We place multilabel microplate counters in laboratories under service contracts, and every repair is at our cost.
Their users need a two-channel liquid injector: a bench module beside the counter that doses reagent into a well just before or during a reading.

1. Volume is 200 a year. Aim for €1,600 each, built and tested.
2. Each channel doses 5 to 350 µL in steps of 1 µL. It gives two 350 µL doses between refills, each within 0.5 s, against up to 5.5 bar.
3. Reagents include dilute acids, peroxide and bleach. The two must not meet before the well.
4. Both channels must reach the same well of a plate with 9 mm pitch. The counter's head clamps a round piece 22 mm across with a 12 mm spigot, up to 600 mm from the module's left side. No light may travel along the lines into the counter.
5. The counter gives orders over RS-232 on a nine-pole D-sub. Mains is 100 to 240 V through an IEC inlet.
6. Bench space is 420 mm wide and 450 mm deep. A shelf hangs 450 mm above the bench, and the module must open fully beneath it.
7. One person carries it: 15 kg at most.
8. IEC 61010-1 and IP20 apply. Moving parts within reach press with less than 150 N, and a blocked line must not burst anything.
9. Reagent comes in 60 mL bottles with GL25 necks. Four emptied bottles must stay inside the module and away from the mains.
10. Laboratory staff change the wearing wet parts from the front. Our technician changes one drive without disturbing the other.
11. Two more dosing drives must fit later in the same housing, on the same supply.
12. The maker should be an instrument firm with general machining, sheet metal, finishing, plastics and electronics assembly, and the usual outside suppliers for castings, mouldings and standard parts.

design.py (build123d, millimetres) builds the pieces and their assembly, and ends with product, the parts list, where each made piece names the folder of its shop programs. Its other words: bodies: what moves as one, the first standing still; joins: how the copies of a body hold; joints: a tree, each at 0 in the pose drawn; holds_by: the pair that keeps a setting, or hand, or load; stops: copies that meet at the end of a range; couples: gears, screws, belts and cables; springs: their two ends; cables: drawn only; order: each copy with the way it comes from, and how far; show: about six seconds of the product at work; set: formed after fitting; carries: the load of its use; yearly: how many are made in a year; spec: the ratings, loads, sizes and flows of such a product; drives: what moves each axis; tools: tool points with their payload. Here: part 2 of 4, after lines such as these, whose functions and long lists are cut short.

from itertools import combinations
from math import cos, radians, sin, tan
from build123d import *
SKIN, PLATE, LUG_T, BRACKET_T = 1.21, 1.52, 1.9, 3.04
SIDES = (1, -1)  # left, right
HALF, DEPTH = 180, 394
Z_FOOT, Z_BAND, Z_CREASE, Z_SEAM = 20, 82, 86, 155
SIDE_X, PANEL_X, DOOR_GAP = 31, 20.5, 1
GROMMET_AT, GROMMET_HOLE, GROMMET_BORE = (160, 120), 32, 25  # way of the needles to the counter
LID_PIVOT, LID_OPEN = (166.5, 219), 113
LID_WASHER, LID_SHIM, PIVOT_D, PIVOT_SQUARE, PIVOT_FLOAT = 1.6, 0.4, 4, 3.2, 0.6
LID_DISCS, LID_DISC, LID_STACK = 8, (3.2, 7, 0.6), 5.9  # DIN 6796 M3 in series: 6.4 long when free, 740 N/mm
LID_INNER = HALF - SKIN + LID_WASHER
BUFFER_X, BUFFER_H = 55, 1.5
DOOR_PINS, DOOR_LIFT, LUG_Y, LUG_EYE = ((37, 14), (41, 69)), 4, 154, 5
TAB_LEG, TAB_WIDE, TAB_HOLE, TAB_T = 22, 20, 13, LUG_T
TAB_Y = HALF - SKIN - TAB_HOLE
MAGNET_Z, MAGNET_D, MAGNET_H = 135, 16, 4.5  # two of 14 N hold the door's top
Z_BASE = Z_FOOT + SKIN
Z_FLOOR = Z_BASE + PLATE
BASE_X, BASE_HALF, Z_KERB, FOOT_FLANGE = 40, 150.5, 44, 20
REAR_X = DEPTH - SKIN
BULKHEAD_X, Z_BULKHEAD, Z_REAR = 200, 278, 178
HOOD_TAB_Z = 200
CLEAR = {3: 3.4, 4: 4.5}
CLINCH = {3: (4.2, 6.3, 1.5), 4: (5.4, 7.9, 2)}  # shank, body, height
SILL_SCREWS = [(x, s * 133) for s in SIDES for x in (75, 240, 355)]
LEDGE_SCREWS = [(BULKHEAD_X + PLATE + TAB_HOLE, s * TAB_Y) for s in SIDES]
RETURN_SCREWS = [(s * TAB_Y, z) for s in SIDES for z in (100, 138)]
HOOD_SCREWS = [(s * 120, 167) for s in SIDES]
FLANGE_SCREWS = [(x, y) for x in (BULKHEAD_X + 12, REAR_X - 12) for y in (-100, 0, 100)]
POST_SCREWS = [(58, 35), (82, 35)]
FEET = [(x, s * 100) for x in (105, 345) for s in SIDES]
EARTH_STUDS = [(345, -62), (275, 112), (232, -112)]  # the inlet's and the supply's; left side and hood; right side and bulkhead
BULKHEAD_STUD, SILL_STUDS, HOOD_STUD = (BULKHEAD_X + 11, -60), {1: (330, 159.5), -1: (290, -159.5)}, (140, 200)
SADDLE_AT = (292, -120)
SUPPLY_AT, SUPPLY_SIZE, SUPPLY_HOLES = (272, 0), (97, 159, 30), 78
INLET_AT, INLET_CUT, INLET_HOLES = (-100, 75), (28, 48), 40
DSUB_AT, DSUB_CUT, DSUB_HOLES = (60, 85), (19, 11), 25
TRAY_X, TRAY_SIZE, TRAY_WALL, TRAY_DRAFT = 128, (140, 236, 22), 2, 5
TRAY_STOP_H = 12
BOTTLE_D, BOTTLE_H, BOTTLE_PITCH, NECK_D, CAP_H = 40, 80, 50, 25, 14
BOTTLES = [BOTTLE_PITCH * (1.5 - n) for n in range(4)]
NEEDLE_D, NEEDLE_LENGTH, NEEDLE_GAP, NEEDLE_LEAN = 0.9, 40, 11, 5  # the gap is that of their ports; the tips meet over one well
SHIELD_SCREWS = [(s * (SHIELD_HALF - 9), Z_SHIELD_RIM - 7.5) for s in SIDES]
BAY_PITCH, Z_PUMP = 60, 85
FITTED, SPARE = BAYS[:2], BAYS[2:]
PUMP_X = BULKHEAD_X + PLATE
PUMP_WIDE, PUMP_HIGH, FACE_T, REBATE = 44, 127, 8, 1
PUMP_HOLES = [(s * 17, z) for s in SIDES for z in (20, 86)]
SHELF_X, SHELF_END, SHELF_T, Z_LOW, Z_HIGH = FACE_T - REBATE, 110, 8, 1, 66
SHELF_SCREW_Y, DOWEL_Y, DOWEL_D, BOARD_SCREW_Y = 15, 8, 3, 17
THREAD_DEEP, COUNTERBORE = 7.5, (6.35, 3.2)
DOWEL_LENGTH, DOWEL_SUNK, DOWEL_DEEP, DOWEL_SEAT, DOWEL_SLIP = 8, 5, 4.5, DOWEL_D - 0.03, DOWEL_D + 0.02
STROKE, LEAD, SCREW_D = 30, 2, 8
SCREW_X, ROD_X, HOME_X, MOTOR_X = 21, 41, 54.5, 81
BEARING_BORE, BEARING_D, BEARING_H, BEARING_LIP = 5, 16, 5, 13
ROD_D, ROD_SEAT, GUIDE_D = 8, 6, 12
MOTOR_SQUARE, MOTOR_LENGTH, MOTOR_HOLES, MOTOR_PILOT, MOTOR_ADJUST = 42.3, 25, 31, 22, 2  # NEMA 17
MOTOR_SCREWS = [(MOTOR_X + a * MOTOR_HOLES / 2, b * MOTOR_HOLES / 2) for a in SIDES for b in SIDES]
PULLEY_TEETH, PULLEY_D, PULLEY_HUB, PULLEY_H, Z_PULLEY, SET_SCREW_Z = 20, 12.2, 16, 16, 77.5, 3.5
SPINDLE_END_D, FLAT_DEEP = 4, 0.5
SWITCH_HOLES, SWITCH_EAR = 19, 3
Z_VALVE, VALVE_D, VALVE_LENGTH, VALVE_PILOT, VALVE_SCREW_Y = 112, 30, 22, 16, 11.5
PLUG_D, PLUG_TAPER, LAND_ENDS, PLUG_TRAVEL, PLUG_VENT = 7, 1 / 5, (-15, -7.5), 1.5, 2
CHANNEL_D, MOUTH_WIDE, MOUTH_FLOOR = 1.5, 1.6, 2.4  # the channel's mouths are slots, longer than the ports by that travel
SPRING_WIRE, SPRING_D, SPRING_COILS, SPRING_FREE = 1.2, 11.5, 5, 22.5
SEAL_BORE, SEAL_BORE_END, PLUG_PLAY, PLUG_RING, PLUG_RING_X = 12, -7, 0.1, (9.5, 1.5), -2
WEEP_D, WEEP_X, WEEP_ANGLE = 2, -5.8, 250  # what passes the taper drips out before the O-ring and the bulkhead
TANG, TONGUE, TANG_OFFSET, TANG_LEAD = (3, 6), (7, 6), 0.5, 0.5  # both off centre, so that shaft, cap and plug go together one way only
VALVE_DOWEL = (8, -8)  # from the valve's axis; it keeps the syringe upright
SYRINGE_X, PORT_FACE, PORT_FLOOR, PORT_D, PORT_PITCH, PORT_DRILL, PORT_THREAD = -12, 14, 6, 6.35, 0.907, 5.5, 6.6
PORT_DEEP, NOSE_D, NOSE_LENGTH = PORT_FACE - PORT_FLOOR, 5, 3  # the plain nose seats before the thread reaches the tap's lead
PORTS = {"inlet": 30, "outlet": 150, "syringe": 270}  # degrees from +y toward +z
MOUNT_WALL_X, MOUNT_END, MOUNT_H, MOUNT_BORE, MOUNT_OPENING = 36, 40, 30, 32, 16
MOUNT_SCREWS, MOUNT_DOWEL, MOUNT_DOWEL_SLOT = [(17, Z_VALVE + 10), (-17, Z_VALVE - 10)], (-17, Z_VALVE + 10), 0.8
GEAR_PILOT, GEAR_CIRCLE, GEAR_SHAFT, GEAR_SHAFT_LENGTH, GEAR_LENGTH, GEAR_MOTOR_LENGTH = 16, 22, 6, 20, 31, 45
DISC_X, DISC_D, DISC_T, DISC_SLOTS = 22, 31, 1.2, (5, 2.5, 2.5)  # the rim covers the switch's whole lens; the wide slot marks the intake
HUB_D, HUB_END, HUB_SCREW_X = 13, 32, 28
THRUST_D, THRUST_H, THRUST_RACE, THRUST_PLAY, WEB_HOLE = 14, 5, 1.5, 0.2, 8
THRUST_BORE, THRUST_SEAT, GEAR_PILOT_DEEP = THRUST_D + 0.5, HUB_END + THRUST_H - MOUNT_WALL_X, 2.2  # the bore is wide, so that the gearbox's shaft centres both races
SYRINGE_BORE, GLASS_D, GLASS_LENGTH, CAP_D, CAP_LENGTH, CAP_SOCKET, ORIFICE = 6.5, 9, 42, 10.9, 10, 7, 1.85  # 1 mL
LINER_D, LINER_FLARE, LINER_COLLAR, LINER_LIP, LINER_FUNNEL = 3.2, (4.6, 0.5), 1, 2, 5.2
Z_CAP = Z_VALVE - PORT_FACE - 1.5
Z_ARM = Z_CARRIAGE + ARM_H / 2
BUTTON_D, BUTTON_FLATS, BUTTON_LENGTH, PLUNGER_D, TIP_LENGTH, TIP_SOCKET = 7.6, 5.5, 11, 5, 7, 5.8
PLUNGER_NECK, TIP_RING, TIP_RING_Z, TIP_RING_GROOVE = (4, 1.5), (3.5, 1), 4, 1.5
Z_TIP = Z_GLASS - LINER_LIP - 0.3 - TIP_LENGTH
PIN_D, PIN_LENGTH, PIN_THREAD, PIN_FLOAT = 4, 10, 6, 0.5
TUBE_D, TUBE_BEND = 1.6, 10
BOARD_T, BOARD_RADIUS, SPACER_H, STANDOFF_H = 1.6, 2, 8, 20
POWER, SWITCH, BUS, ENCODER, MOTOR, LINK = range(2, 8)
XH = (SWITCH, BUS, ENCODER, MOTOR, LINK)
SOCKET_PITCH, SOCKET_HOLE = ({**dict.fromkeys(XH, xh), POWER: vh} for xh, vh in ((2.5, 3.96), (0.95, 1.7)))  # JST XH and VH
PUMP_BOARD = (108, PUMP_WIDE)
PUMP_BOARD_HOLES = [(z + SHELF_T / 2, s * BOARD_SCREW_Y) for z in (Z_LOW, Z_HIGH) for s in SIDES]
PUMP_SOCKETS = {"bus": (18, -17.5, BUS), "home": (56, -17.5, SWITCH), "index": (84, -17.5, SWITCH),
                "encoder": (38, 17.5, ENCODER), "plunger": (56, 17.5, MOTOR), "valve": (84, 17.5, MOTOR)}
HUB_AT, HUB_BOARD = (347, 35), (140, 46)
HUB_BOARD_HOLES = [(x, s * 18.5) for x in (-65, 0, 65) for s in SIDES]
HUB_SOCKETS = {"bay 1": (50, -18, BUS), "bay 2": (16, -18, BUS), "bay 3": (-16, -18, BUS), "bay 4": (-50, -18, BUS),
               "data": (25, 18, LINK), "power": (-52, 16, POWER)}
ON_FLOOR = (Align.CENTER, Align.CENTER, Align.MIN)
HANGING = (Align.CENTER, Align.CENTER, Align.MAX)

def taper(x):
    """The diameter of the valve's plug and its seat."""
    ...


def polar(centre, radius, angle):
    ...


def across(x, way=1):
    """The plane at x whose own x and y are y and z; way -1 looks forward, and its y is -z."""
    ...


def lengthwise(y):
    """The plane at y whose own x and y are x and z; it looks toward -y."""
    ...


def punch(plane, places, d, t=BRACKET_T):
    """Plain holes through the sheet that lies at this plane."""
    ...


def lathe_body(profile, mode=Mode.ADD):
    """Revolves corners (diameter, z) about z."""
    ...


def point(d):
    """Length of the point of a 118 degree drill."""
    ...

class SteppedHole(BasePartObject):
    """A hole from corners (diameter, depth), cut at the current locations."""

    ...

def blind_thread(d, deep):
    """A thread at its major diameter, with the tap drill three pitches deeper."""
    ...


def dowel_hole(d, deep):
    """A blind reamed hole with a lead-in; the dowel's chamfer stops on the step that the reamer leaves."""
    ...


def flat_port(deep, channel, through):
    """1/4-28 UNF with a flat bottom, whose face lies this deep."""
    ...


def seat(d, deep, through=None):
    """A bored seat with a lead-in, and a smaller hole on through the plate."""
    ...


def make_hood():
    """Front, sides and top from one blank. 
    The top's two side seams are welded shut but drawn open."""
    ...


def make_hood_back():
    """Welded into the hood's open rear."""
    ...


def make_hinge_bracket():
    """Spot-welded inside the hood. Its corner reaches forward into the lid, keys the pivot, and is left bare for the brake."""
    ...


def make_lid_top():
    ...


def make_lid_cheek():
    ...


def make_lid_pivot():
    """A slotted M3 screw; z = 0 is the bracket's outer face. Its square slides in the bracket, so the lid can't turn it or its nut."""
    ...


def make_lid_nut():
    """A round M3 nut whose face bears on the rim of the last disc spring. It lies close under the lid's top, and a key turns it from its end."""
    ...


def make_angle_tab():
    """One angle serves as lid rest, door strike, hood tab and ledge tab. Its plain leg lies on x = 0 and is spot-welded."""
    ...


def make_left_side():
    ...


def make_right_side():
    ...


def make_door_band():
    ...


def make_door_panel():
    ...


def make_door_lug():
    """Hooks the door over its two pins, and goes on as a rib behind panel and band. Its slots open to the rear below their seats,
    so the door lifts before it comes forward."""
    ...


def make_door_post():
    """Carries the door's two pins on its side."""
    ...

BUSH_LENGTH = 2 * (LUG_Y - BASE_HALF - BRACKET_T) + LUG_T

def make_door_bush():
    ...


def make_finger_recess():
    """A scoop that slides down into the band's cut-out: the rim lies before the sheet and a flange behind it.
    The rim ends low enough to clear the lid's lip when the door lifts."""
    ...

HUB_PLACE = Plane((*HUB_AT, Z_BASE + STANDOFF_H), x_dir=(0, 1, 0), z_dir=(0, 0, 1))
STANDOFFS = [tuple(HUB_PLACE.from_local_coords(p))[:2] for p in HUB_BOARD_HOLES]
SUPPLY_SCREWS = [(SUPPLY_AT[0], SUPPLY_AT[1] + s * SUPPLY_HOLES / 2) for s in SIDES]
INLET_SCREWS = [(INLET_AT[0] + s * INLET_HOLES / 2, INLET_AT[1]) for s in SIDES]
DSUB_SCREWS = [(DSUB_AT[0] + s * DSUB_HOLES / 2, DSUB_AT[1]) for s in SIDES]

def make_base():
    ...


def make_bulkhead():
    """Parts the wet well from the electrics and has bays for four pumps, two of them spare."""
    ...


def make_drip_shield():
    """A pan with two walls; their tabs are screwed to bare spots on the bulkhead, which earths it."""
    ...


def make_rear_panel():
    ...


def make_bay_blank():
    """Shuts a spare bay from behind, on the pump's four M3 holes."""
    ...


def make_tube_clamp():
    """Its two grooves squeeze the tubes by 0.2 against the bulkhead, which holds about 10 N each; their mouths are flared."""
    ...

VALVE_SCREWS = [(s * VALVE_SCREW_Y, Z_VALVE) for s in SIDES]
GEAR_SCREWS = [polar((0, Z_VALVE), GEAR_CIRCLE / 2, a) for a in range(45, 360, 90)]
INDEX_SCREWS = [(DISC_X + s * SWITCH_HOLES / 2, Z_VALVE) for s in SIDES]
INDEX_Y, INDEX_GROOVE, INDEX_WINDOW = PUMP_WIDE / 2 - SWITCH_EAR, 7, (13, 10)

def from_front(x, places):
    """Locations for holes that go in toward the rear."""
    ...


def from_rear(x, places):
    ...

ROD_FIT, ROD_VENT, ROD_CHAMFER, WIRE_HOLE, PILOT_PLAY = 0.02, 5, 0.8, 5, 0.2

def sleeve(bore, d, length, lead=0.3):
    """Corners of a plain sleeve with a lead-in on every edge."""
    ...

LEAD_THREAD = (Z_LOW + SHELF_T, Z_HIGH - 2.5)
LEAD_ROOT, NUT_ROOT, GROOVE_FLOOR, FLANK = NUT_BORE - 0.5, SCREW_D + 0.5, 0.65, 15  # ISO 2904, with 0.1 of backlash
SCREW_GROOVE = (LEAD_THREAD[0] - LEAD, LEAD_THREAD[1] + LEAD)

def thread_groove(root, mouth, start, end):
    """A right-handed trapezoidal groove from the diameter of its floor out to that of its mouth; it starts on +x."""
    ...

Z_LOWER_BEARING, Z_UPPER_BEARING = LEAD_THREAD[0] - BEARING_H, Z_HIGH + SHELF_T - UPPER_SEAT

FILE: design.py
Z_LOCK_NUT, Z_SPINDLE_END = Z_UPPER_BEARING + BEARING_H, Z_PULLEY + PULLEY_H - 1.5
RELIEF_D, LOCK_PITCH, JOURNAL_D = LEAD_ROOT - 0.1, 0.5, BEARING_BORE + 0.004  # k5
LEAD_SCREW_PROFILE = [(0, Z_LOWER_BEARING - 1), (BEARING_BORE - 0.6, Z_LOWER_BEARING - 1), (JOURNAL_D, Z_LOWER_BEARING - 0.7),
                      (JOURNAL_D, LEAD_THREAD[0]), (SCREW_D - 1, LEAD_THREAD[0]), (SCREW_D, LEAD_THREAD[0] + 0.5), (SCREW_D, LEAD_THREAD[1]),
                      (RELIEF_D, LEAD_THREAD[1]), (RELIEF_D, Z_UPPER_BEARING - 2), (SCREW_D, Z_UPPER_BEARING - 2), (SCREW_D, Z_UPPER_BEARING),
                      (JOURNAL_D, Z_UPPER_BEARING), (JOURNAL_D, Z_LOCK_NUT - 1), (BEARING_BORE, Z_LOCK_NUT - 0.5),
                      (BEARING_BORE, Z_PULLEY - 0.8), (SPINDLE_END_D - 0.03, Z_PULLEY - 0.3),
                      (SPINDLE_END_D - 0.03, Z_SPINDLE_END - 0.3), (SPINDLE_END_D - 0.63, Z_SPINDLE_END), (0, Z_SPINDLE_END)]
SPINDLE_FLAT = (Z_PULLEY + 1, Z_PULLEY + 6.5)
CENTRE_HOLE = 2  # across; 60 degrees


def centre_hole(plane):
    with Locations(plane):
        SteppedHole((CENTRE_HOLE, 0), (0, CENTRE_HOLE / 2 / tan(radians(30))))


def make_lead_screw():
    """Tr8 x 2 between two journals with shoulders for 625 bearings; M5 x 0.5 for the lock nut, and a flat for the pulley."""
    with BuildPart() as screw:
        lathe_body(LEAD_SCREW_PROFILE)
        thread_groove(LEAD_ROOT, SCREW_D + 0.4, *SCREW_GROOVE)
        centre_hole(Plane((0, 0, LEAD_SCREW_PROFILE[0][1]), z_dir=(0, 0, -1)))
        with Locations((0, SPINDLE_END_D / 2 - FLAT_DEEP, SPINDLE_FLAT[0])):
            Box(10, 2, SPINDLE_FLAT[1] - SPINDLE_FLAT[0], align=(Align.CENTER, Align.MIN, Align.MIN), mode=Mode.SUBTRACT)
    return screw.part


def make_valve_mount():
    """Holds the gearbox in line with the valve, seats the thrust bearing and houses the index disc; open above and below, for the set screw's key."""
    with BuildPart() as mount:
        with Locations((SHELF_X, 0, Z_VALVE)):
            Box(MOUNT_END - SHELF_X, PUMP_WIDE, MOUNT_H, align=(Align.MIN, Align.CENTER, Align.CENTER))
        with BuildSketch(across(SHELF_X)):
            with Locations((0, Z_VALVE)):
                Circle(MOUNT_BORE / 2)
                Rectangle(MOUNT_OPENING, MOUNT_H)
        extrude(amount=MOUNT_WALL_X - SHELF_X, mode=Mode.SUBTRACT)
        with from_rear(MOUNT_END, [(0, Z_VALVE)]):
            seat(GEAR_PILOT + 0.04, GEAR_PILOT_DEEP, WEB_HOLE)
        with from_front(MOUNT_WALL_X, [(0, Z_VALVE)]):
            seat(THRUST_BORE, THRUST_SEAT)
        punch(across(MOUNT_END), GEAR_SCREWS, CLEAR[3], MOUNT_END - MOUNT_WALL_X - 0.5)
        with from_front(SHELF_X, MOUNT_SCREWS):
            blind_thread(3, THREAD_DEEP)
        with BuildSketch(across(SHELF_X)):
            with Locations(MOUNT_DOWEL):
                SlotCenterToCenter(MOUNT_DOWEL_SLOT, DOWEL_SLIP, rotation=90)
        extrude(amount=DOWEL_DEEP, mode=Mode.SUBTRACT)
        with Locations((0, INDEX_Y, Z_VALVE)):
            Box(2 * MOUNT_END, SWITCH_EAR, INDEX_GROOVE, align=(Align.CENTER, Align.MIN, Align.CENTER), mode=Mode.SUBTRACT)
        with BuildSketch(lengthwise(PUMP_WIDE / 2)):
            with Locations((DISC_X, Z_VALVE)):
                RectangleRounded(*INDEX_WINDOW, 1.7)
            with Locations(*INDEX_SCREWS):
                Circle(3 / 2)
        extrude(amount=PUMP_WIDE / 2 - MOUNT_OPENING / 2, mode=Mode.SUBTRACT)
    return mount.part


# Round valve pieces have their z along the pump's x, their x along its y and their y upward
PILOT_END, PLUG_END, SPRING_SEAT, TANG_ROOT = 5, 6.5, 8, 14.8
STEM_D, HUB_START, DISC_ROOT = 8.8, 20, 11
TANG_END, TANG_T, SPRING_LENGTH = TANG_ROOT - TANG[1], TANG[0] - 0.06, HUB_START - SPRING_SEAT
VALVE_SHAFT_PROFILE = [(0, TANG_END), (STEM_D - 0.6, TANG_END), (STEM_D, TANG_END + 0.3), (STEM_D, HUB_START),
                       (HUB_D, HUB_START), (HUB_D, DISC_X - DISC_T / 2), (DISC_D, DISC_X - DISC_T / 2), (DISC_D, DISC_X + DISC_T / 2),
                       (HUB_D, DISC_X + DISC_T / 2), (HUB_D, HUB_END - 0.3), (HUB_D - 0.6, HUB_END), (0, HUB_END)]
HUB_BORE_DEEP = HUB_END - (MOUNT_END - GEAR_SHAFT_LENGTH) + 0.5


def make_valve_shaft():
    """Couples gearbox and drive cap, backs the spring, and carries the index disc with one slot for each of the three positions."""
    with BuildPart() as shaft:
        lathe_body(VALVE_SHAFT_PROFILE)
        with Locations((0, 0, HUB_END)):
            bore, pilot = GEAR_SHAFT + 0.02, GEAR_SHAFT - 0.2
            SteppedHole((bore + 0.6, 0), (bore, 0.3), (bore, HUB_BORE_DEEP), (pilot, HUB_BORE_DEEP), (pilot, HUB_BORE_DEEP + 0.6), (0, HUB_BORE_DEEP + 0.6 + point(pilot)))
        with BuildSketch(Plane.XZ):
            with Locations((TANG_OFFSET, TANG_END)):
                Rectangle(2 * STEM_D, TANG[1], align=(Align.CENTER, Align.MIN))
                Rectangle(TANG_T, TANG[1], align=(Align.CENTER, Align.MIN), mode=Mode.SUBTRACT)
                with GridLocations(TANG_T, 0, 2, 1):
                    RegularPolygon(TANG_LEAD, 4)
        extrude(amount=STEM_D, both=True, mode=Mode.SUBTRACT)
        with BuildSketch(Plane.XY.offset(DISC_X)):
            for n, width in enumerate(DISC_SLOTS):
                with Locations(Rot(0, 0, 120 * n) * Pos(DISC_ROOT + 4, 0)):
                    RectangleRounded(8, width, 1.2)
        extrude(amount=DISC_T, both=True, mode=Mode.SUBTRACT)
        with Locations(Plane((0, HUB_D / 2, HUB_SCREW_X), z_dir=(0, 1, 0))):
            Hole(3 / 2, HUB_D / 2)
    return shaft.part


def make_valve_spring():
    """Stainless, with closed and ground ends; it turns with the shaft, and pushes drive cap and plug into the taper."""
    with BuildPart() as spring:
        Cylinder(SPRING_D / 2, SPRING_LENGTH, align=ON_FLOOR)
        Hole(SPRING_D / 2 - SPRING_WIRE)
    return spring.part


def port(angle, radius, x=SYRINGE_X):
    """The plane that looks out along a port of the valve."""
    return Plane((*polar((0, 0), radius, angle), x), x_dir=(0, 0, 1), z_dir=(*polar((0, 0), 1, angle), 0))


PLUG_BORE_DEEP = PLUG_TRAVEL - LAND_ENDS[0]
VALVE_BODY_PROFILE = [(PLUG_VENT, -VALVE_LENGTH), (VALVE_D - 2, -VALVE_LENGTH), (VALVE_D, 1 - VALVE_LENGTH), (VALVE_D, 0), (VALVE_PILOT - 0.05, 0),
                      (VALVE_PILOT - 0.05, PILOT_END - 0.3), (VALVE_PILOT - 0.65, PILOT_END), (SEAL_BORE + 1, PILOT_END), (SEAL_BORE, PILOT_END - 1.5),
                      (SEAL_BORE, SEAL_BORE_END), (taper(SEAL_BORE_END), SEAL_BORE_END), (taper(-PLUG_BORE_DEEP), -PLUG_BORE_DEEP), (PLUG_VENT, -PLUG_BORE_DEEP)]
PLUG_HEAD, HEAD_START = SEAL_BORE - PLUG_PLAY, SEAL_BORE_END + PLUG_TRAVEL + 0.5
PLUG_GROOVE = (PLUG_RING_X - 1, PLUG_RING_X + 1)
PLUG_PROFILE = [(0, LAND_ENDS[0]), (taper(LAND_ENDS[0]) - 0.6, LAND_ENDS[0]), (taper(LAND_ENDS[0] + 0.3), LAND_ENDS[0] + 0.3), (taper(LAND_ENDS[1]), LAND_ENDS[1]),
                (taper(LAND_ENDS[1]), HEAD_START), (PLUG_HEAD - 0.6, HEAD_START), (PLUG_HEAD, HEAD_START + 0.3),
                (PLUG_HEAD, PLUG_GROOVE[0]), (PLUG_RING[0], PLUG_GROOVE[0]), (PLUG_RING[0], PLUG_GROOVE[1]), (PLUG_HEAD, PLUG_GROOVE[1]),
                (PLUG_HEAD, PLUG_END), (0, PLUG_END)]
PORT_SPOT, WEEP_DEEP = 12.7, (VALVE_D - SEAL_BORE) / 2 + 1


def make_valve_body():
    """PPSU bears the acids, peroxide and bleach that it meets. The hole in its front vents the taper, and lets a pin push a worn plug out."""
    with BuildPart() as body:
        lathe_body(VALVE_BODY_PROFILE)
        with Locations(*(port(angle, VALVE_D / 2) for angle in PORTS.values())):
            Hole(PORT_SPOT / 2, VALVE_D / 2 - PORT_FACE)
            flat_port(VALVE_D / 2 - PORT_FACE, CHANNEL_D, VALVE_D / 2)
        with Locations(port(WEEP_ANGLE, VALVE_D / 2, WEEP_X)):
            Hole(WEEP_D / 2, WEEP_DEEP)
        punch(Plane.XY, [(y, 0) for y, _ in VALVE_SCREWS], CLEAR[3] - 0.2, VALVE_LENGTH)
        with Locations(VALVE_DOWEL):
            dowel_hole(DOWEL_SLIP, DOWEL_DEEP)
    return body.part


CHANNEL_X, CHANNEL_DEEP, TONGUE_T = SYRINGE_X + PLUG_TRAVEL / 2, MOUTH_FLOOR + 0.4, TONGUE[0] + 0.04


def make_valve_plug():
    """The V-shaped channel in its taper joins two neighbouring ports; an O-ring seals its head, and its tongue is a push fit in the drive cap."""
    with BuildPart() as plug:
        lathe_body(PLUG_PROFILE)
        mouths = [port(PORTS[name], MOUTH_FLOOR, CHANNEL_X) for name in ("inlet", "syringe")]
        with BuildSketch(*mouths):
            SlotCenterToCenter(PLUG_TRAVEL, MOUTH_WIDE)
        extrude(amount=PLUG_D / 2, mode=Mode.SUBTRACT)
        with Locations(*mouths):
            SteppedHole((CHANNEL_D, 0), (CHANNEL_D, CHANNEL_DEEP), (0, CHANNEL_DEEP + point(CHANNEL_D)))
        with BuildSketch(Plane.YZ):
            with Locations((TANG_OFFSET, PLUG_END)):
                Rectangle(2 * PLUG_HEAD, TONGUE[1], align=(Align.CENTER, Align.MAX))
                Rectangle(TONGUE_T, TONGUE[1], align=(Align.CENTER, Align.MAX), mode=Mode.SUBTRACT)
                with GridLocations(TONGUE_T, 0, 2, 1):
                    RegularPolygon(TANG_LEAD, 4)
        extrude(amount=PLUG_HEAD, both=True, mode=Mode.SUBTRACT)
    return plug.part


DRIVE_D, DRIVE_START, DRIVE_END = SEAL_BORE - 0.2, PLUG_END - TONGUE[1] + 0.3, SPRING_SEAT + TANG[1]
DRIVE_CAP_PROFILE = [(0, DRIVE_START), (DRIVE_D - 0.6, DRIVE_START), (DRIVE_D, DRIVE_START + 0.3), (DRIVE_D, SPRING_SEAT),
                     (STEM_D, SPRING_SEAT), (STEM_D, DRIVE_END - 0.5), (STEM_D - 1, DRIVE_END), (0, DRIVE_END)]


def make_drive_cap():
    """Its fork turns the plug by the tongue's flanks, with under 3 MPa, and presses on the tongue's whole end.
    Its shoulder seats the spring, which the spigot centres; the shaft's tang slides in the spigot's slot."""
    with BuildPart() as cap:
        lathe_body(DRIVE_CAP_PROFILE)
        with Locations((0, TANG_OFFSET, PLUG_END)):
            Box(2 * DRIVE_D, *TONGUE, align=HANGING, mode=Mode.SUBTRACT)
        with BuildSketch(Plane.XZ):
            with Locations((TANG_OFFSET, DRIVE_END)):
                Rectangle(*TANG, align=(Align.CENTER, Align.MAX))
                RegularPolygon(TANG[0] / 2 + TANG_LEAD, 4)
        extrude(amount=DRIVE_D, both=True, mode=Mode.SUBTRACT)
    return cap.part


PORT_SEAT, GLUE_PLAY = Z_VALVE - PORT_FLOOR - Z_CAP, 0.06
NOSE_TOP, GLASS_TOP = PORT_SEAT - LINER_FLARE[1], CAP_SOCKET - CAP_LENGTH
CAP_THREAD, CAP_FLOOR = (1.5, PORT_SEAT - NOSE_LENGTH), GLASS_TOP + LINER_COLLAR
CAP_PROFILE = [(GLASS_D + GLUE_PLAY, -CAP_LENGTH), (CAP_D, -CAP_LENGTH), (CAP_D, -0.3), (CAP_D - 0.6, 0), (NOSE_D, 0), (NOSE_D, CAP_THREAD[0]),
               (PORT_D, CAP_THREAD[0]), (PORT_D, CAP_THREAD[1] - 0.6), (NOSE_D, CAP_THREAD[1]), (NOSE_D, NOSE_TOP), (LINER_D, NOSE_TOP),
               (LINER_D, CAP_FLOOR), (GLASS_D + GLUE_PLAY, CAP_FLOOR)]
COLLAR_PROFILE = [(SYRINGE_BORE + 1.5, -1), (CAP_D - 0.6, -1), (CAP_D, -0.7), (CAP_D, 5), (GLASS_D + GLUE_PLAY, 5), (GLASS_D + GLUE_PLAY, 0), (SYRINGE_BORE + 1.5, 0)]
BUTTON_END, SHANK_TOP = Z_CAP - 60 - Z_ARM, Z_TIP - Z_ARM
PLUNGER_TOP, TIP_LAND = SHANK_TOP + TIP_SOCKET, (TIP_RING_Z - TIP_RING_GROOVE / 2, TIP_RING_Z + TIP_RING_GROOVE / 2)
PLUNGER_GROOVES = [(PLUNGER_NECK[0], SHANK_TOP, SHANK_TOP + PLUNGER_NECK[1]), (TIP_RING[0], SHANK_TOP + TIP_LAND[0], SHANK_TOP + TIP_LAND[1])]
PLUNGER_PROFILE = [(0, BUTTON_END), (BUTTON_D - 1, BUTTON_END), (BUTTON_D, BUTTON_END + 0.5), (BUTTON_D, BUTTON_END + BUTTON_LENGTH),
                   (PLUNGER_D, BUTTON_END + BUTTON_LENGTH + 1.3),
                   *(p for d, low, high in PLUNGER_GROOVES for p in ((PLUNGER_D, low), (d, low), (d, high), (PLUNGER_D, high))),
                   (PLUNGER_D, PLUNGER_TOP - 0.3), (PLUNGER_D - 0.6, PLUNGER_TOP), (0, PLUNGER_TOP)]
TIP_D, TIP_BODY, TIP_SKIRT = SYRINGE_BORE + 0.06, SYRINGE_BORE - 0.2, 7
TIP_CROWN = [(TIP_BODY, TIP_LAND[0] - 0.5), (TIP_D, TIP_LAND[0]), (TIP_D, TIP_LAND[1]), (TIP_BODY, TIP_LAND[1] + 0.5),
             (TIP_BODY, TIP_LENGTH - 0.3), (TIP_BODY - 0.6, TIP_LENGTH), (0, TIP_LENGTH), (0, TIP_SOCKET), (PLUNGER_D, TIP_SOCKET)]
SKIRT_OPEN = [(PLUNGER_D, 0), (TIP_SKIRT, 0), (TIP_SKIRT, PLUNGER_NECK[1] - 0.4), (TIP_BODY, PLUNGER_NECK[1] + 0.4)]
SKIRT_SHUT = [(PLUNGER_D, PLUNGER_NECK[1]), PLUNGER_NECK, (PLUNGER_NECK[0], 0), (TIP_BODY, 0)]
LIP_END, FLARE_STOCK = GLASS_TOP - LINER_LIP, 0.8
LINER_PROFILE = [(ORIFICE, LIP_END + (LINER_FUNNEL - ORIFICE) / 2), (LINER_FUNNEL, LIP_END), (TIP_D - 0.6, LIP_END), (TIP_D, LIP_END + 0.3), (TIP_D, GLASS_TOP),
                 (GLASS_D, GLASS_TOP), (GLASS_D, CAP_FLOOR), (LINER_D, CAP_FLOOR)]
FLARE_OPEN = [(LINER_D, PORT_SEAT + FLARE_STOCK), (ORIFICE, PORT_SEAT + FLARE_STOCK)]
FLARE_SHUT = [(LINER_D, NOSE_TOP), (LINER_FLARE[0], NOSE_TOP), (LINER_FLARE[0], PORT_SEAT), (ORIFICE, PORT_SEAT)]


def make_syringe_cap():
    """Knurled, and screwed finger-tight into the standard port. The glass is pressed on the liner's collar while its epoxy (EPO-TEK 353ND) cures;
    neither steel nor glue meets the liquid."""
    with BuildPart() as cap:
        lathe_body(CAP_PROFILE)
    return cap.part


def make_cap_liner(end=FLARE_SHUT):
    """PTFE from the glass to the valve. Its lip seals in the barrel's bore and its collar on the barrel's end.
    Its stem is flared over the cap's nose, and seals on the port's floor with 6 to 9 MPa."""
    with BuildPart() as liner:
        lathe_body([*LINER_PROFILE, *end])
    return liner.part


def make_barrel_collar():
    with BuildPart() as collar:
        lathe_body(COLLAR_PROFILE)
    return collar.part


def make_plunger():
    """Its upper groove takes the O-ring, and the lower one the tip's skirt; the eye is reamed for the thumb screw's shoulder."""
    with BuildPart() as plunger:
        lathe_body(PLUNGER_PROFILE)
        centre_hole(Plane.XY.offset(PLUNGER_TOP))
        with Locations(*((s * (BUTTON_FLATS / 2 + 1), 0, 0) for s in SIDES)):
            Box(2, 2 * BUTTON_D, 2 * BUTTON_LENGTH, mode=Mode.SUBTRACT)
        with from_front(-BUTTON_FLATS / 2, [(0, 0)]):
            seat(PIN_D, BUTTON_FLATS)
    return plunger.part


def make_plunger_tip(skirt=SKIRT_SHUT):
    """A PTFE cap; the O-ring inside keeps its land against the glass, and its skirt is swaged into the plunger's neck."""
    with BuildPart() as tip:
        lathe_body([*skirt, *TIP_CROWN])
    return tip.part


def pin_places(poles):
    return [((n - (poles - 1) / 2) * SOCKET_PITCH[poles], 0) for n in range(poles)]


def bare_board(length, width, centre, holes, sockets):
    with BuildPart() as board:
        with BuildSketch():
            with Locations(centre):
                RectangleRounded(length, width, BOARD_RADIUS)
            with Locations(*holes):
                Circle(3.2 / 2, mode=Mode.SUBTRACT)
            for x, y, poles in sockets.values():
                with Locations((x, y)), Locations(*pin_places(poles)):
                    Circle(SOCKET_HOLE[poles] / 2, mode=Mode.SUBTRACT)
        extrude(amount=BOARD_T)
    return board.part


def make_pump_board():
    return bare_board(*PUMP_BOARD, (PUMP_BOARD[0] / 2, 0), PUMP_BOARD_HOLES, PUMP_SOCKETS)


def make_distribution_board():
    return bare_board(*HUB_BOARD, (0, 0), HUB_BOARD_HOLES, HUB_SOCKETS)


HEADS = {"ISO4762": {3: (5.5, 3, 2.5)}, "ISO7380": {3: (5.7, 1.65, 2), 4: (7.6, 2.2, 2.5)},
         "ISO7045": {3: (5.6, 2.4, 3), 4: (8, 3.1, 4.4)}, "ISO10642": {3: (6.72, 1.86, 2)}}  # diameter, height, drive


def shank(d, length, top=0):
    return [(0, -length), (0.77 * d, -length), (d, 0.12 * d - length), (d, top)]


def hex_socket(z, flats, deep):
    with BuildSketch(Plane.XY.offset(z)) as socket:
        RegularPolygon(flats / 2, 6, major_radius=False)
    extrude(socket.sketch, -deep, mode=Mode.SUBTRACT)


def make_screw(standard, d, length):
    head, high, drive = HEADS[standard][d]
    crown = {"ISO4762": [(head, 0), (head, high - 0.3), (head - 0.5, high), (0, high)],
             "ISO7380": [(head, 0), (head, 0.15 * high), (0.91 * head, 0.4 * high), (0.7 * head, 0.75 * high), (0.46 * head, high), (0, high)],
             "ISO7045": [(head, 0), (head, 0.45 * high), (0.85 * head, 0.78 * high), (0.58 * head, high), (0, high)],
             "ISO10642": [(head, 0), (0, 0)]}[standard]
    with BuildPart() as screw:
        lathe_body(shank(d, length, -high if standard == "ISO10642" else 0) + crown)
        if standard == "ISO7045":
            with Locations((0, 0, high)):
                Box(drive, 0.2 * d, 0.55 * high, align=HANGING, mode=Mode.SUBTRACT)
                Box(0.2 * d, drive, 0.55 * high, align=HANGING, mode=Mode.SUBTRACT)
        else:
            hex_socket(crown[-1][1], drive, 0.55 * high)
    return screw.part


def make_set_screw(length):
    with BuildPart() as screw:
        lathe_body(shank(3, length) + [(0, 0)])
        hex_socket(0, 1.5, 0.39 * length)
    return screw.part


def make_round(*profile):
    """Washers, dowels, studs, spacers, rings and other plain round parts, from their corners (diameter, z)."""
    with BuildPart() as part:
        lathe_body(profile)
    return part.part


def make_ring(bore, d, high):
    return make_round((bore, 0), (d, 0), (d, high), (bore, high))


def make_o_ring(bore, cord):
    with BuildPart() as ring:
        Torus((bore + cord) / 2, cord / 2)
    return ring.part


def make_clinch_nut(d):
    neck, body, high = CLINCH[d]
    return make_round((d, -0.9), (neck, -0.9), (neck, 0), (body, 0), (body, high), (d, high))


def make_nut(d, flats, high):
    with BuildPart() as nut:
        with BuildSketch():
            RegularPolygon(flats / 2, 6, major_radius=False)
            Circle(d / 2, mode=Mode.SUBTRACT)
        extrude(amount=high)
        lathe_body([(0, 0), (flats, 0), (1.16 * flats, 0.45), (1.16 * flats, high - 0.45), (flats, high), (0, high)], Mode.INTERSECT)
    return nut.part


def make_lid_spring():
    """Conical washers, face to face and back to back, with a rim at each end; drawn as one."""
    (bore, d, t), step, land = LID_DISC, LID_STACK / LID_DISCS, 0.3
    with BuildPart() as stack:
        for n in range(LID_DISCS):
            rim, eye = (n * step + (step - t) * ((n + k) % 2) for k in (0, 1))
            under = [(bore, eye), (bore + 2 * land, eye), (d - 2 * land, rim), (d, rim)]
            lathe_body([*under, *((size, z + t) for size, z in reversed(under))])
    return stack.part


def make_jack_post():
    with BuildPart() as post:
        with BuildSketch():
            RegularPolygon(2.4, 6, major_radius=False)
        extrude(amount=5)
        lathe_body(shank(3, 6) + [(0, 0)])
        with Locations((0, 0, 5)):
            Hole(1.2, 4)
    return post.part


def make_knurled(tip, head, high):
    """The plunger's thumb screw or a tube fitting, from the corners under its head."""
    with BuildPart() as part:
        lathe_body([*tip, (head, 0), (head, high - 0.5), (head - 1, high), (tip[0][0], high)])
        with PolarLocations(head / 2, 16):
            Box(0.6, 0.6, high, align=ON_FLOOR, rotation=(0, 0, 45), mode=Mode.SUBTRACT)
    return part.part


def motor_case(square, length, top):
    """A stepper's laminated stack between two end caps."""
    for start, high, cut in ((0, 8, 3), (8, length - 16, 5), (length - 8, 8, 3)):
        with BuildSketch(Plane.XY.offset(top - start)) as section:
            Rectangle(square, square)
            chamfer(section.vertices(), cut)
        extrude(section.sketch, -high)


ENCODER_D, ENCODER_H = 30, 12
MOTOR_TAPS = [(x - MOTOR_X, y) for x, y in MOTOR_SCREWS]
GEAR_TAPS = [(y, z - Z_VALVE) for y, z in GEAR_SCREWS]


def make_plunger_motor():
    with BuildPart() as motor:
        motor_case(MOTOR_SQUARE, MOTOR_LENGTH, 0)
        Cylinder(MOTOR_PILOT / 2, 2, align=ON_FLOOR)
        Hole((BEARING_BORE + 0.06) / 2)
        with Locations(*MOTOR_TAPS):
            Hole(3 / 2, 4.5)
    return motor.part


def flatted_shaft(d, start, end, flat_from):
    with BuildPart() as shaft:
        lathe_body([(0, start), (d, start), (d, end - 0.4), (d - 0.8, end), (0, end)])
        with Locations((0, d / 2 - FLAT_DEEP, flat_from)):
            Box(d, d, end, align=(Align.CENTER, Align.MIN, Align.MIN), mode=Mode.SUBTRACT)
    return shaft.part


def make_plunger_rotor():
    return flatted_shaft(BEARING_BORE, 3 - MOTOR_LENGTH - ENCODER_H, 24, 9)


def make_encoder():
    with BuildPart() as encoder:
        Cylinder(ENCODER_D / 2, ENCODER_H, align=HANGING)
        Box(MOTOR_SQUARE / 2, 18, ENCODER_H, align=(Align.MIN, Align.CENTER, Align.MAX))
        fillet(encoder.faces().sort_by(Axis.Z)[0].edges(), 1)
        Hole(3, ENCODER_H - 2)
    return encoder.part


def make_valve_motor():
    with BuildPart() as motor:
        lathe_body([(0, 2), (GEAR_PILOT, 2), (GEAR_PILOT, 0), (28, 0), (28, -GEAR_LENGTH), (0, -GEAR_LENGTH)])
        motor_case(28, GEAR_MOTOR_LENGTH, -GEAR_LENGTH)
        Hole((GEAR_SHAFT + 0.06) / 2, 14)
        with Locations(*GEAR_TAPS):
            Hole(3 / 2, 6)
    return motor.part


def make_valve_output():
    return flatted_shaft(GEAR_SHAFT, -13.9, GEAR_SHAFT_LENGTH, 5)


def make_thrust_shaft_race():
    """The race that turns with the hub; its cage and balls are drawn as one with it."""
    rim, cage, top = THRUST_D - THRUST_PLAY, (GEAR_SHAFT + 1, THRUST_D - 1), THRUST_H - THRUST_RACE
    return make_round((GEAR_SHAFT, 0), (rim, 0), (rim, THRUST_RACE), (cage[1], THRUST_RACE), (cage[1], top), (cage[0], top), (cage[0], THRUST_RACE), (GEAR_SHAFT, THRUST_RACE))


BELT_Z, BELT_WIDE, BELT_T = 7.75, 6, 0.7


def make_pulley(bore, flange):
    """The motor's has no upper flange, so that the slackened belt slides off it."""
    top = [(PULLEY_HUB, PULLEY_H - 1.5), (PULLEY_HUB, PULLEY_H), (bore, PULLEY_H)] if flange else [(bore, PULLEY_H - 1.5)]
    with BuildPart() as pulley:
        lathe_body([(bore, 0), (PULLEY_HUB, 0), (PULLEY_HUB, 7), (PULLEY_D, 7), (PULLEY_D, PULLEY_H - 1.5), *top])
        with Locations((0, 0, 7)), PolarLocations(PULLEY_D / 2 - 0.2, PULLEY_TEETH):
            Cylinder(0.55, PULLEY_H - 8.5, align=ON_FLOOR, mode=Mode.SUBTRACT)
        with Locations(Plane((0, PULLEY_HUB / 2, SET_SCREW_Z), z_dir=(0, 1, 0))):
            Hole(3 / 2, PULLEY_HUB / 2)
    return pulley.part


def make_belt():
    """160-2GT; its teeth are drawn on the free runs."""
    span = MOTOR_X - SCREW_X
    with BuildPart() as belt:
        with BuildSketch():
            SlotCenterToCenter(span, PULLEY_D + 2 * BELT_T)
            SlotCenterToCenter(span, PULLEY_D, mode=Mode.SUBTRACT)
            with GridLocations(2, PULLEY_D - 0.2, int(span / 2) - 4, 2):
                Circle(0.55)
        extrude(amount=BELT_WIDE)
    return belt.part


def make_optical_switch():
    with BuildPart() as switch:
        with BuildSketch():
            SlotOverall(24.6, 6.3)
            with GridLocations(SWITCH_HOLES, 0, 2, 1):
                Circle(3.2 / 2, mode=Mode.SUBTRACT)
        extrude(amount=SWITCH_EAR)
        with GridLocations(7.6, 0, 2, 1):
            Box(4.4, 6.3, 11, align=ON_FLOOR)
    return switch.part


SOCKET_SIZE = {**{poles: (SOCKET_PITCH[poles] * poles + 2.4, 5.75, 7) for poles in XH}, POWER: (7.9, 8.5, 9)}
PLUG_TOP = {poles: size[2] + 2.8 for poles, size in SOCKET_SIZE.items()}


def make_socket(poles):
    """A shrouded header with a keyway in one wall."""
    length, width, high = SOCKET_SIZE[poles]
    with BuildPart() as socket:
        Box(length, width, high, align=ON_FLOOR)
        with Locations((0, 0, 2)):
            Box(length - 1.6, width - 1.6, high, align=ON_FLOOR, mode=Mode.SUBTRACT)
        with Locations((0, width / 2, 3)):
            Box(1.6, 2, high, align=ON_FLOOR, mode=Mode.SUBTRACT)
        with Locations(*pin_places(poles)):
            Cylinder(SOCKET_HOLE[poles] / 2 - 0.07, 3.4, align=HANGING)
    return socket.part


def make_plug(poles):
    length, width, high = SOCKET_SIZE[poles]
    with BuildPart() as plug:
        with Locations((0, 0, 2)):
            Box(length - 1.56, width - 1.56, high - 2, align=ON_FLOOR)
        with Locations((0, width / 2 - 0.5, 3.2)):
            Box(1.4, 1, high - 3.2, align=ON_FLOOR)
        with Locations((0, 0, high)):
            Box(length, width, PLUG_TOP[poles] - high, align=ON_FLOOR)
    return plug.part


TERMINALS = {name: (SUPPLY_AT[0] + 9.5 * (n - 2), SUPPLY_AT[1] - SUPPLY_SIZE[1] / 2, Z_FLOOR + 14) for n, name in enumerate(("L", "N", "PE", "-V", "+V"))}


def make_supply():
    """A closed switching supply with an open terminal strip at one end."""
    width, length, high = SUPPLY_SIZE
    with BuildPart() as supply:
        Box(width, length, high, align=ON_FLOOR)
        with Locations((0, -length / 2, 20)):
            Box(70, 28, high, align=ON_FLOOR, mode=Mode.SUBTRACT)
        with Locations((0, 8, high)), GridLocations(9, 32, 9, 4):
            Box(3.5, 24, 1, align=HANGING, mode=Mode.SUBTRACT)
        with Locations((0, 7 - length / 2, 20)), GridLocations(9.5, 0, 6, 1):
            Box(1.5, 14, 5, align=ON_FLOOR)
        with GridLocations(0, SUPPLY_HOLES, 1, 2):
            Hole(3 / 2, 4)
    return supply.part


INLET_DEEP = 32


def make_mains_inlet():
    """IEC 60320 C14 with a two-pole rocker switch above and a fuse drawer below; its flange lies on z = 0."""
    with BuildPart() as inlet:
        with BuildSketch():
            RectangleRounded(INLET_HOLES + 9, INLET_CUT[1] + 5, 4)
            with GridLocations(INLET_HOLES, 0, 2, 1):
                Circle(CLEAR[3] / 2, mode=Mode.SUBTRACT)
        extrude(amount=3)
        with BuildSketch():
            RectangleRounded(INLET_CUT[0] - 0.5, INLET_CUT[1] - 0.5, 1)
        extrude(amount=-INLET_DEEP)
        with BuildSketch(Plane.XY.offset(3)) as mouth:
            with Locations((0, -3)):
                Rectangle(24, 16)
            chamfer(mouth.vertices().group_by(Axis.Y)[-1], 4.5)
            with Locations((-7, -5), (7, -5), (0, -1)):
                Rectangle(2, 4, mode=Mode.SUBTRACT)
        extrude(amount=-16, mode=Mode.SUBTRACT)
        with Locations((0, 16, 3)):
            Box(18, 11, 3, align=ON_FLOOR)
        with Locations((0, -18, 3)):
            Box(24, 8, 1, align=ON_FLOOR)
    return inlet.part


def make_data_socket():
    """DE-9; its flange lies behind z = 0 and is tapped for the posts."""
    with BuildPart() as socket:
        with BuildSketch():
            RectangleRounded(31, 12.5, 1.5)
            with GridLocations(DSUB_HOLES, 0, 2, 1):
                Circle(3 / 2, mode=Mode.SUBTRACT)
        extrude(amount=-4)
        Box(19, 10.5, 12, align=HANGING)
        with BuildSketch() as shell:
            Trapezoid(17, 8, 80)
            fillet(shell.vertices(), 2)
            with Locations(*((2.77 * n / 2, 1.42 * (1 if n % 2 else -1)) for n in range(-4, 5))):
                Circle(0.55, mode=Mode.SUBTRACT)
        extrude(amount=6)
    return socket.part


def make_ring_lug():
    with BuildPart() as lug:
        Cylinder(4, 0.8, align=ON_FLOOR)
        Box(9, 3.6, 0.8, align=(Align.MIN, Align.CENTER, Align.MIN))
        with Locations((7, 0)):
            Box(7, 3.6, 3.2, align=(Align.MIN, Align.CENTER, Align.MIN))
        Hole(4.3 / 2)
    return lug.part


def make_wire_saddle():
    """Keeps the two mains wires together and off the floor."""
    with BuildPart() as saddle:
        Box(18, 18, 1.5, align=ON_FLOOR)
        with BuildSketch(across(0)):
            with Locations((0, 11)):
                RectangleRounded(13, 20, 3)
                RectangleRounded(10, 17, 1.5, mode=Mode.SUBTRACT)
        extrude(amount=2.5, both=True)
    return saddle.part


def make_bottle():
    neck = BOTTLE_H - CAP_H
    return make_round((0, 0), (BOTTLE_D - 4, 0), (BOTTLE_D, 2), (BOTTLE_D, neck - 12), (BOTTLE_D - 4, neck - 6), (NECK_D, neck - 1), (NECK_D, BOTTLE_H),
                      (NECK_D - 7, BOTTLE_H), (NECK_D - 7, neck - 2), (BOTTLE_D - 7, neck - 8), (BOTTLE_D - 4, neck - 13), (BOTTLE_D - 4, 2.5), (0, 2.5))


def make_bottle_cap(hole):
    """GL25, pierced; z = 0 lies on the bottle's rim."""
    with BuildPart() as cap:
        lathe_body([(hole, 0), (NECK_D, 0), (NECK_D, 2 - CAP_H), (NECK_D + 5, 2 - CAP_H), (NECK_D + 5, 2), (NECK_D + 3, 3), (hole, 3)])
        with PolarLocations(NECK_D / 2 + 2.7, 18):
            Cylinder(0.8, 2 * CAP_H, mode=Mode.SUBTRACT)
    return cap.part


# ---------------------------------------------------------------- places

UP, DOWN, REAR, FRONT, LEFT, RIGHT = (0, 0, 1), (0, 0, -1), (1, 0, 0), (-1, 0, 0), (0, 1, 0), (0, -1, 0)
PUMPS = [Pos(PUMP_X, y, Z_PUMP) for y in FITTED]
VALVE = Plane((0, 0, Z_VALVE), x_dir=LEFT, z_dir=REAR).location
PUMP_BOARD_PLACE = Plane((SHELF_END + SPACER_H, 0, 0), x_dir=UP, z_dir=REAR).location
ENCODER_PLACE = Pos(MOTOR_X, 0, Z_HIGH - MOTOR_LENGTH) * Rot(0, 0, -45)
Z_TRAY = Z_FLOOR + TRAY_WALL
Z_RIM = Z_TRAY + BOTTLE_H
HOLDER_PLACE = Pos(TRAY_X, BOTTLES[2], Z_RIM + 3)
FITTING_LENGTH, FITTING_HEAD = PORT_DEEP + 1, 7
FITTING_AT = PORT_FLOOR + FITTING_LENGTH


def at(origin, toward=UP, x=None):
    return Plane(origin, x_dir=x, z_dir=toward).location


def outward(s, x, y, z):
    """On the side s, looking outward."""
    return at((x, s * y, z), (0, s, 0), UP)


def in_pumps(piece, *places):
    return [pump * place * piece for pump in PUMPS for place in places or [Location()]]


def on_board(board, sockets, poles):
    return [board * Pos(x, y, BOARD_T) for x, y, n in sockets.values() if n == poles]


# Earth points, masked from the powder: the sheet's face, its thickness, and the way that each lug points
EARTH_POINTS = [*((Pos(*place, Z_FLOOR), PLATE, turns) for place, turns in zip(EARTH_STUDS, ((-70, -125), (0, 180), (-45, 135)))),
                (Pos(*BULKHEAD_STUD, Z_FLOOR + PLATE), PLATE, (-90,)), *((Pos(*SILL_STUDS[s], Z_BASE), SKIN, (180,)) for s in SIDES),
                (at((REAR_X, *HOOD_STUD), FRONT, RIGHT), SKIN, (0,))]
EARTH_LUGS = [place * Pos(0, 0, 0.8 + 4 * n) * Rot(0, 0, turn) for place, _, turns in EARTH_POINTS for n, turn in enumerate(turns)]
BUSHES = [(s, x, z) for s in SIDES for x, z in DOOR_PINS]
POST_Y = BASE_HALF + BRACKET_T
PUMP_SOCKET_PLACES = {poles: on_board(PUMP_BOARD_PLACE, PUMP_SOCKETS, poles) for poles in (SWITCH, BUS, ENCODER, MOTOR)}
BAY_PLACES, (LINK_PLACE,), (POWER_PLACE,) = (on_board(HUB_PLACE.location, HUB_SOCKETS, poles) for poles in (BUS, LINK, POWER))

if __name__ == "__main__":
    panel_screw = make_screw("ISO7380", 4, 6)
    short_screw, switch_screw, bay_screw = (make_screw("ISO7380", 3, length) for length in (5, 6, 8))
    cap_8, cap_10, cap_12, cap_30 = (make_screw("ISO4762", 3, length) for length in (8, 10, 12, 30))
    pan_4, pan_6, pan_8, pan_16 = (make_screw("ISO7045", 3, length) for length in (4, 6, 8, 16))
    magnet_screw, set_screw, jack_post = make_screw("ISO10642", 3, 8), make_set_screw(4), make_jack_post()
    clinch_3, clinch_4, earth_nut, ring_lug = make_clinch_nut(3), make_clinch_nut(4), make_nut(4, 7, 3.2), make_ring_lug()
    stud = make_round((0, 0), (4, 0), (4, 11.5), (3.1, 12), (0, 12))
    dowel = make_round((0, 0), *sleeve(0, DOWEL_D, DOWEL_LENGTH)[1:5], (0, DOWEL_LENGTH))
    standoff, tray_stop, spacer = make_ring(3, CLINCH[3][0], STANDOFF_H), make_ring(3, CLINCH[3][0], TRAY_STOP_H), make_ring(3.2, 6, SPACER_H)
    lid_washer, lid_shim = make_ring(PIVOT_D + 0.1, 9, LID_WASHER), make_ring(PIVOT_D + 0.1, 7, LID_SHIM)
    lid_spring, lid_nut, tube_clamp = make_lid_spring(), make_lid_nut(), make_tube_clamp()
    foot = make_round((0, 0), (17, 0), (20, 1.5), (20, Z_BASE), (4.6, Z_BASE), (4.6, Z_BASE - 1), (4, Z_BASE - 1), (4, Z_BASE - 12), (0, Z_BASE - 12))
    buffer = make_round((0, -BUFFER_H), (9, -BUFFER_H), (10, 0), (CLINCH[4][0], 0), (CLINCH[4][0], TAB_T), (6.6, TAB_T), (4, 4.7), (0, 4.7))
    magnet = make_round((3.4, 0), (MAGNET_D, 0), (MAGNET_D, MAGNET_H), (6.72, MAGNET_H), (6.72, MAGNET_H - 0.2), (3.4, MAGNET_H - 1.86))
    grommet = make_round((GROMMET_BORE, -SKIN - 2), (GROMMET_HOLE + 3, -SKIN - 2), (GROMMET_HOLE + 4, -SKIN), (GROMMET_HOLE, -SKIN), (GROMMET_HOLE, 0),
                         (GROMMET_HOLE + 4, 0), (GROMMET_HOLE + 3, 2), (GROMMET_BORE, 2))
    cable_bush = make_round((3.2, 0.2 - SHELF_T), (4.6, 0.2 - SHELF_T), (WIRE_HOLE + 0.08, 0.8 - SHELF_T), (WIRE_HOLE + 0.08, 0), (7, 0), (7, 1), (4, 1), (3.2, 0.5))
    outer_ring = make_round(*sleeve(8.8, BEARING_D, BEARING_H))
    inner_ring = make_ring(BEARING_BORE, 8.5, BEARING_H)
    rod_length = Z_HIGH + SHELF_T - (Z_LOW + SHELF_T - ROD_SEAT)
    guide_rod = make_round((0, 0), *sleeve(0, ROD_D, rod_length, ROD_CHAMFER)[1:5], (0, rod_length))
    fitting = make_knurled([(TUBE_D, -FITTING_LENGTH), (NOSE_D, -FITTING_LENGTH), (NOSE_D, NOSE_LENGTH - FITTING_LENGTH),
                            (PORT_D, NOSE_LENGTH + 0.6 - FITTING_LENGTH), (PORT_D, 0)], 8, FITTING_HEAD)
    thumb_screw = make_knurled([*shank(3, PIN_LENGTH + PIN_THREAD, -PIN_LENGTH), (PIN_D - 0.63, -PIN_LENGTH), (PIN_D - 0.03, 0.3 - PIN_LENGTH), (PIN_D - 0.03, 0)], 9, 5)
    sockets, plugs = ({poles: make(poles) for poles in SOCKET_SIZE} for make in (make_socket, make_plug))
    optical_switch, bottle, bottle_cap = make_optical_switch(), make_bottle(), make_bottle_cap(2.5)
    angle_tab, lid_cheek, hinge_bracket, lid_pivot = make_angle_tab(), make_lid_cheek(), make_hinge_bracket(), make_lid_pivot()
    door_lug, door_post, door_bush, bay_blank = make_door_lug(), make_door_post(), make_door_bush(), make_bay_blank()
    needle = make_ring(0.6, NEEDLE_D, NEEDLE_LENGTH)
    bearings = [Pos(SCREW_X, 0, z) for z in (Z_LOWER_BEARING, Z_UPPER_BEARING)]
    post_holes = [at((x, s * (BASE_HALF - PLATE), z), (0, -s, 0)) for s in SIDES for x, z in POST_SCREWS]
    inside_brackets = [at((LID_PIVOT[0], s * (HALF - SKIN - BRACKET_T), LID_PIVOT[1]), (0, -s, 0), REAR) for s in SIDES]
    board_holes = [PUMP_BOARD_PLACE * Pos(x, y) for x, y in PUMP_BOARD_HOLES]

    assembly = Compound(children=[
        Location() * make_base(),  # Base-1
        Location() * make_bulkhead(),  # Bulkhead-1
        *[at((PUMP_X, s * TAB_Y, Z_SEAM - SKIN), DOWN, REAR) * angle_tab for s in SIDES],  # Ledge tab
        Location() * make_drip_shield(),  # Drip shield-1
        *[at((PUMP_X + SKIN, y, z), REAR) * clinch_3 for y, z in SHIELD_SCREWS],  # Shield nut
        *[at((BULKHEAD_X, y, z), FRONT) * switch_screw for y, z in SHIELD_SCREWS],  # Shield screw
        Location() * make_rear_panel(),  # Rear panel-1
        Location() * make_left_side(),  # Left side-1
        Location() * make_right_side(),  # Right side-1
        Location() * make_hood(),  # Hood-1
        Location() * make_hood_back(),  # Hood back-1
        *[lengthwise(y).location * Pos(*LID_PIVOT) * hinge_bracket for y in (HALF - SKIN, SKIN + BRACKET_T - HALF)],  # Hinge bracket
        *[at((PUMP_X, s * (HALF - SKIN), HOOD_TAB_Z), REAR, (0, -s, 0)) * angle_tab for s in SIDES],  # Hood tab
        Location() * make_lid_top(),  # Lid top-1
        *[lengthwise(y).location * lid_cheek for y in (LID_INNER + SKIN, -LID_INNER)],  # Lid cheek
        *[at((BUFFER_X, s * LID_INNER, Z_SEAM + BUFFER_H), UP, (0, -s, 0)) * angle_tab for s in SIDES],  # Lid rest
        *[Pos(BUFFER_X, s * (LID_INNER - TAB_HOLE), Z_SEAM + BUFFER_H) * buffer for s in SIDES],  # Buffer
        *[outward(s, LID_PIVOT[0], HALF - SKIN, LID_PIVOT[1]) * lid_pivot for s in SIDES],  # Lid pivot
        *[place * lid_spring for place in inside_brackets],  # Lid spring
        *[place * Pos(0, 0, LID_STACK) * lid_nut for place in inside_brackets],  # Lid nut
        *[outward(s, LID_PIVOT[0], LID_INNER - LID_WASHER, LID_PIVOT[1]) * lid_washer for s in SIDES],  # Lid washer
        *[outward(s, LID_PIVOT[0], LID_INNER + SKIN, LID_PIVOT[1]) * lid_shim for s in SIDES],  # Lid shim
        Location() * make_door_band(),  # Door band-1
        Location() * make_door_panel(),  # Door panel-1
        Location() * make_finger_recess(),  # Finger recess-1
        *[lengthwise(y).location * Pos(*DOOR_PINS[0]) * door_lug for y in (LUG_Y + LUG_T, -LUG_Y)],  # Door lug
        *[at((SIDE_X - MAGNET_H, s * (HALF - SKIN), MAGNET_Z), FRONT, (0, -s, 0)) * angle_tab for s in SIDES],  # Door strike
        *[lengthwise(y).location * Pos(*DOOR_PINS[0]) * door_post for y in (POST_Y, -BASE_HALF)],  # Door post
        *[outward(s, x, POST_Y, z) * door_bush for s, x, z in BUSHES],  # Door bush
        *[outward(s, x, POST_Y + BUSH_LENGTH + 1, z) * pan_8 for s, x, z in BUSHES],  # Door screw
        *[place * make_ring(3.2, 7, 0.5) for place in post_holes],  # Post washer
        *[place * Pos(0, 0, 0.5) * short_screw for place in post_holes],  # Post screw
        *[at((SIDE_X, s * TAB_Y, MAGNET_Z), FRONT) * magnet for s in SIDES],  # Magnet
        *[at((SIDE_X - MAGNET_H + 0.2, s * TAB_Y, MAGNET_Z), FRONT) * magnet_screw for s in SIDES],  # Magnet screw
        *[at((SIDE_X + SKIN, s * TAB_Y, MAGNET_Z), REAR) * clinch_3 for s in SIDES],  # Magnet nut
        outward(1, GROMMET_AT[0], HALF, GROMMET_AT[1]) * grommet,  # Grommet-1
        *[Pos(x, y, Z_FLOOR) * clinch_4 for x, y in SILL_SCREWS],  # Base nut
        *[Pos(x, y, Z_FLOOR + PLATE) * clinch_4 for x, y in FLANGE_SCREWS],  # Flange nut
        *[at((x, y, Z_SEAM - SKIN - TAB_T), DOWN) * clinch_4 for x, y in LEDGE_SCREWS],  # Ledge nut
        *[at((REAR_X - PLATE, y, z), FRONT) * clinch_4 for y, z in RETURN_SCREWS + HOOD_SCREWS],  # Rear nut
        *[at((PUMP_X + TAB_T, s * TAB_Y, HOOD_TAB_Z), REAR) * clinch_4 for s in SIDES],  # Hood nut
        *[at((x, y, Z_FOOT), DOWN) * panel_screw for x, y in SILL_SCREWS],  # Sill screw
        *[at((x, y, Z_BASE), DOWN) * panel_screw for x, y in FLANGE_SCREWS],  # Flange screw
        *[Pos(x, y, Z_SEAM) * panel_screw for x, y in LEDGE_SCREWS],  # Ledge screw
        *[at((DEPTH, y, z), REAR) * panel_screw for y, z in RETURN_SCREWS + HOOD_SCREWS],  # Rear screw
        *[at((BULKHEAD_X, s * TAB_Y, HOOD_TAB_Z), FRONT) * panel_screw for s in SIDES],  # Hood screw
        *[at((x, y, Z_FLOOR), DOWN) * stud for x, y in FEET],  # Foot stud
        *[Pos(x, y) * foot for x, y in FEET],  # Foot
        *[place * Pos(0, 0, -t) * stud for place, t, _ in EARTH_POINTS],  # Earth stud
        *[place * make_ring(4.3, 9, 0.8) for place, _, _ in EARTH_POINTS],  # Earth washer
        *[place * ring_lug for place in EARTH_LUGS],  # Earth lug
        *[place * Pos(0, 0, 0.8) * earth_nut for place in EARTH_LUGS],  # Earth nut
        Pos(*SADDLE_AT, Z_FLOOR) * make_wire_saddle(),  # Wire saddle-1
        Pos(*SUPPLY_AT, Z_FLOOR) * make_supply(),  # Power supply-1
        *[at((x, y, Z_BASE), DOWN) * pan_4 for x, y in SUPPLY_SCREWS],  # Supply screw
        at((REAR_X, *INLET_AT), REAR, LEFT) * make_mains_inlet(),  # Mains inlet-1
        *[at((REAR_X + 3, y, z), REAR) * pan_8 for y, z in INLET_SCREWS],  # Inlet screw
        *[at((REAR_X - PLATE, y, z), FRONT) * clinch_3 for y, z in INLET_SCREWS],  # Inlet nut
        at((REAR_X - PLATE, *DSUB_AT), REAR, LEFT) * make_data_socket(),  # Data socket-1
        *[at((REAR_X, y, z), REAR, UP) * jack_post for y, z in DSUB_SCREWS],  # Jack post
        *[Pos(x, y, Z_BASE) * standoff for x, y in STANDOFFS],  # Standoff
        HUB_PLACE.location * make_distribution_board(),  # Distribution board-1
        *[Pos(x, y, Z_BASE + STANDOFF_H + BOARD_T) * pan_6 for x, y in STANDOFFS],  # Standoff screw
        *[at((PUMP_X, y, Z_PUMP), REAR, LEFT) * bay_blank for y in SPARE],  # Bay blank
        *[at((BULKHEAD_X, y + dy, Z_PUMP + z), FRONT) * bay_screw for y in FITTED for dy, z in PUMP_HOLES],  # Bay screw
        *[at((BULKHEAD_X, y + dy, Z_PUMP + z), FRONT) * short_screw for y in SPARE for dy, z in PUMP_HOLES],  # Blank screw
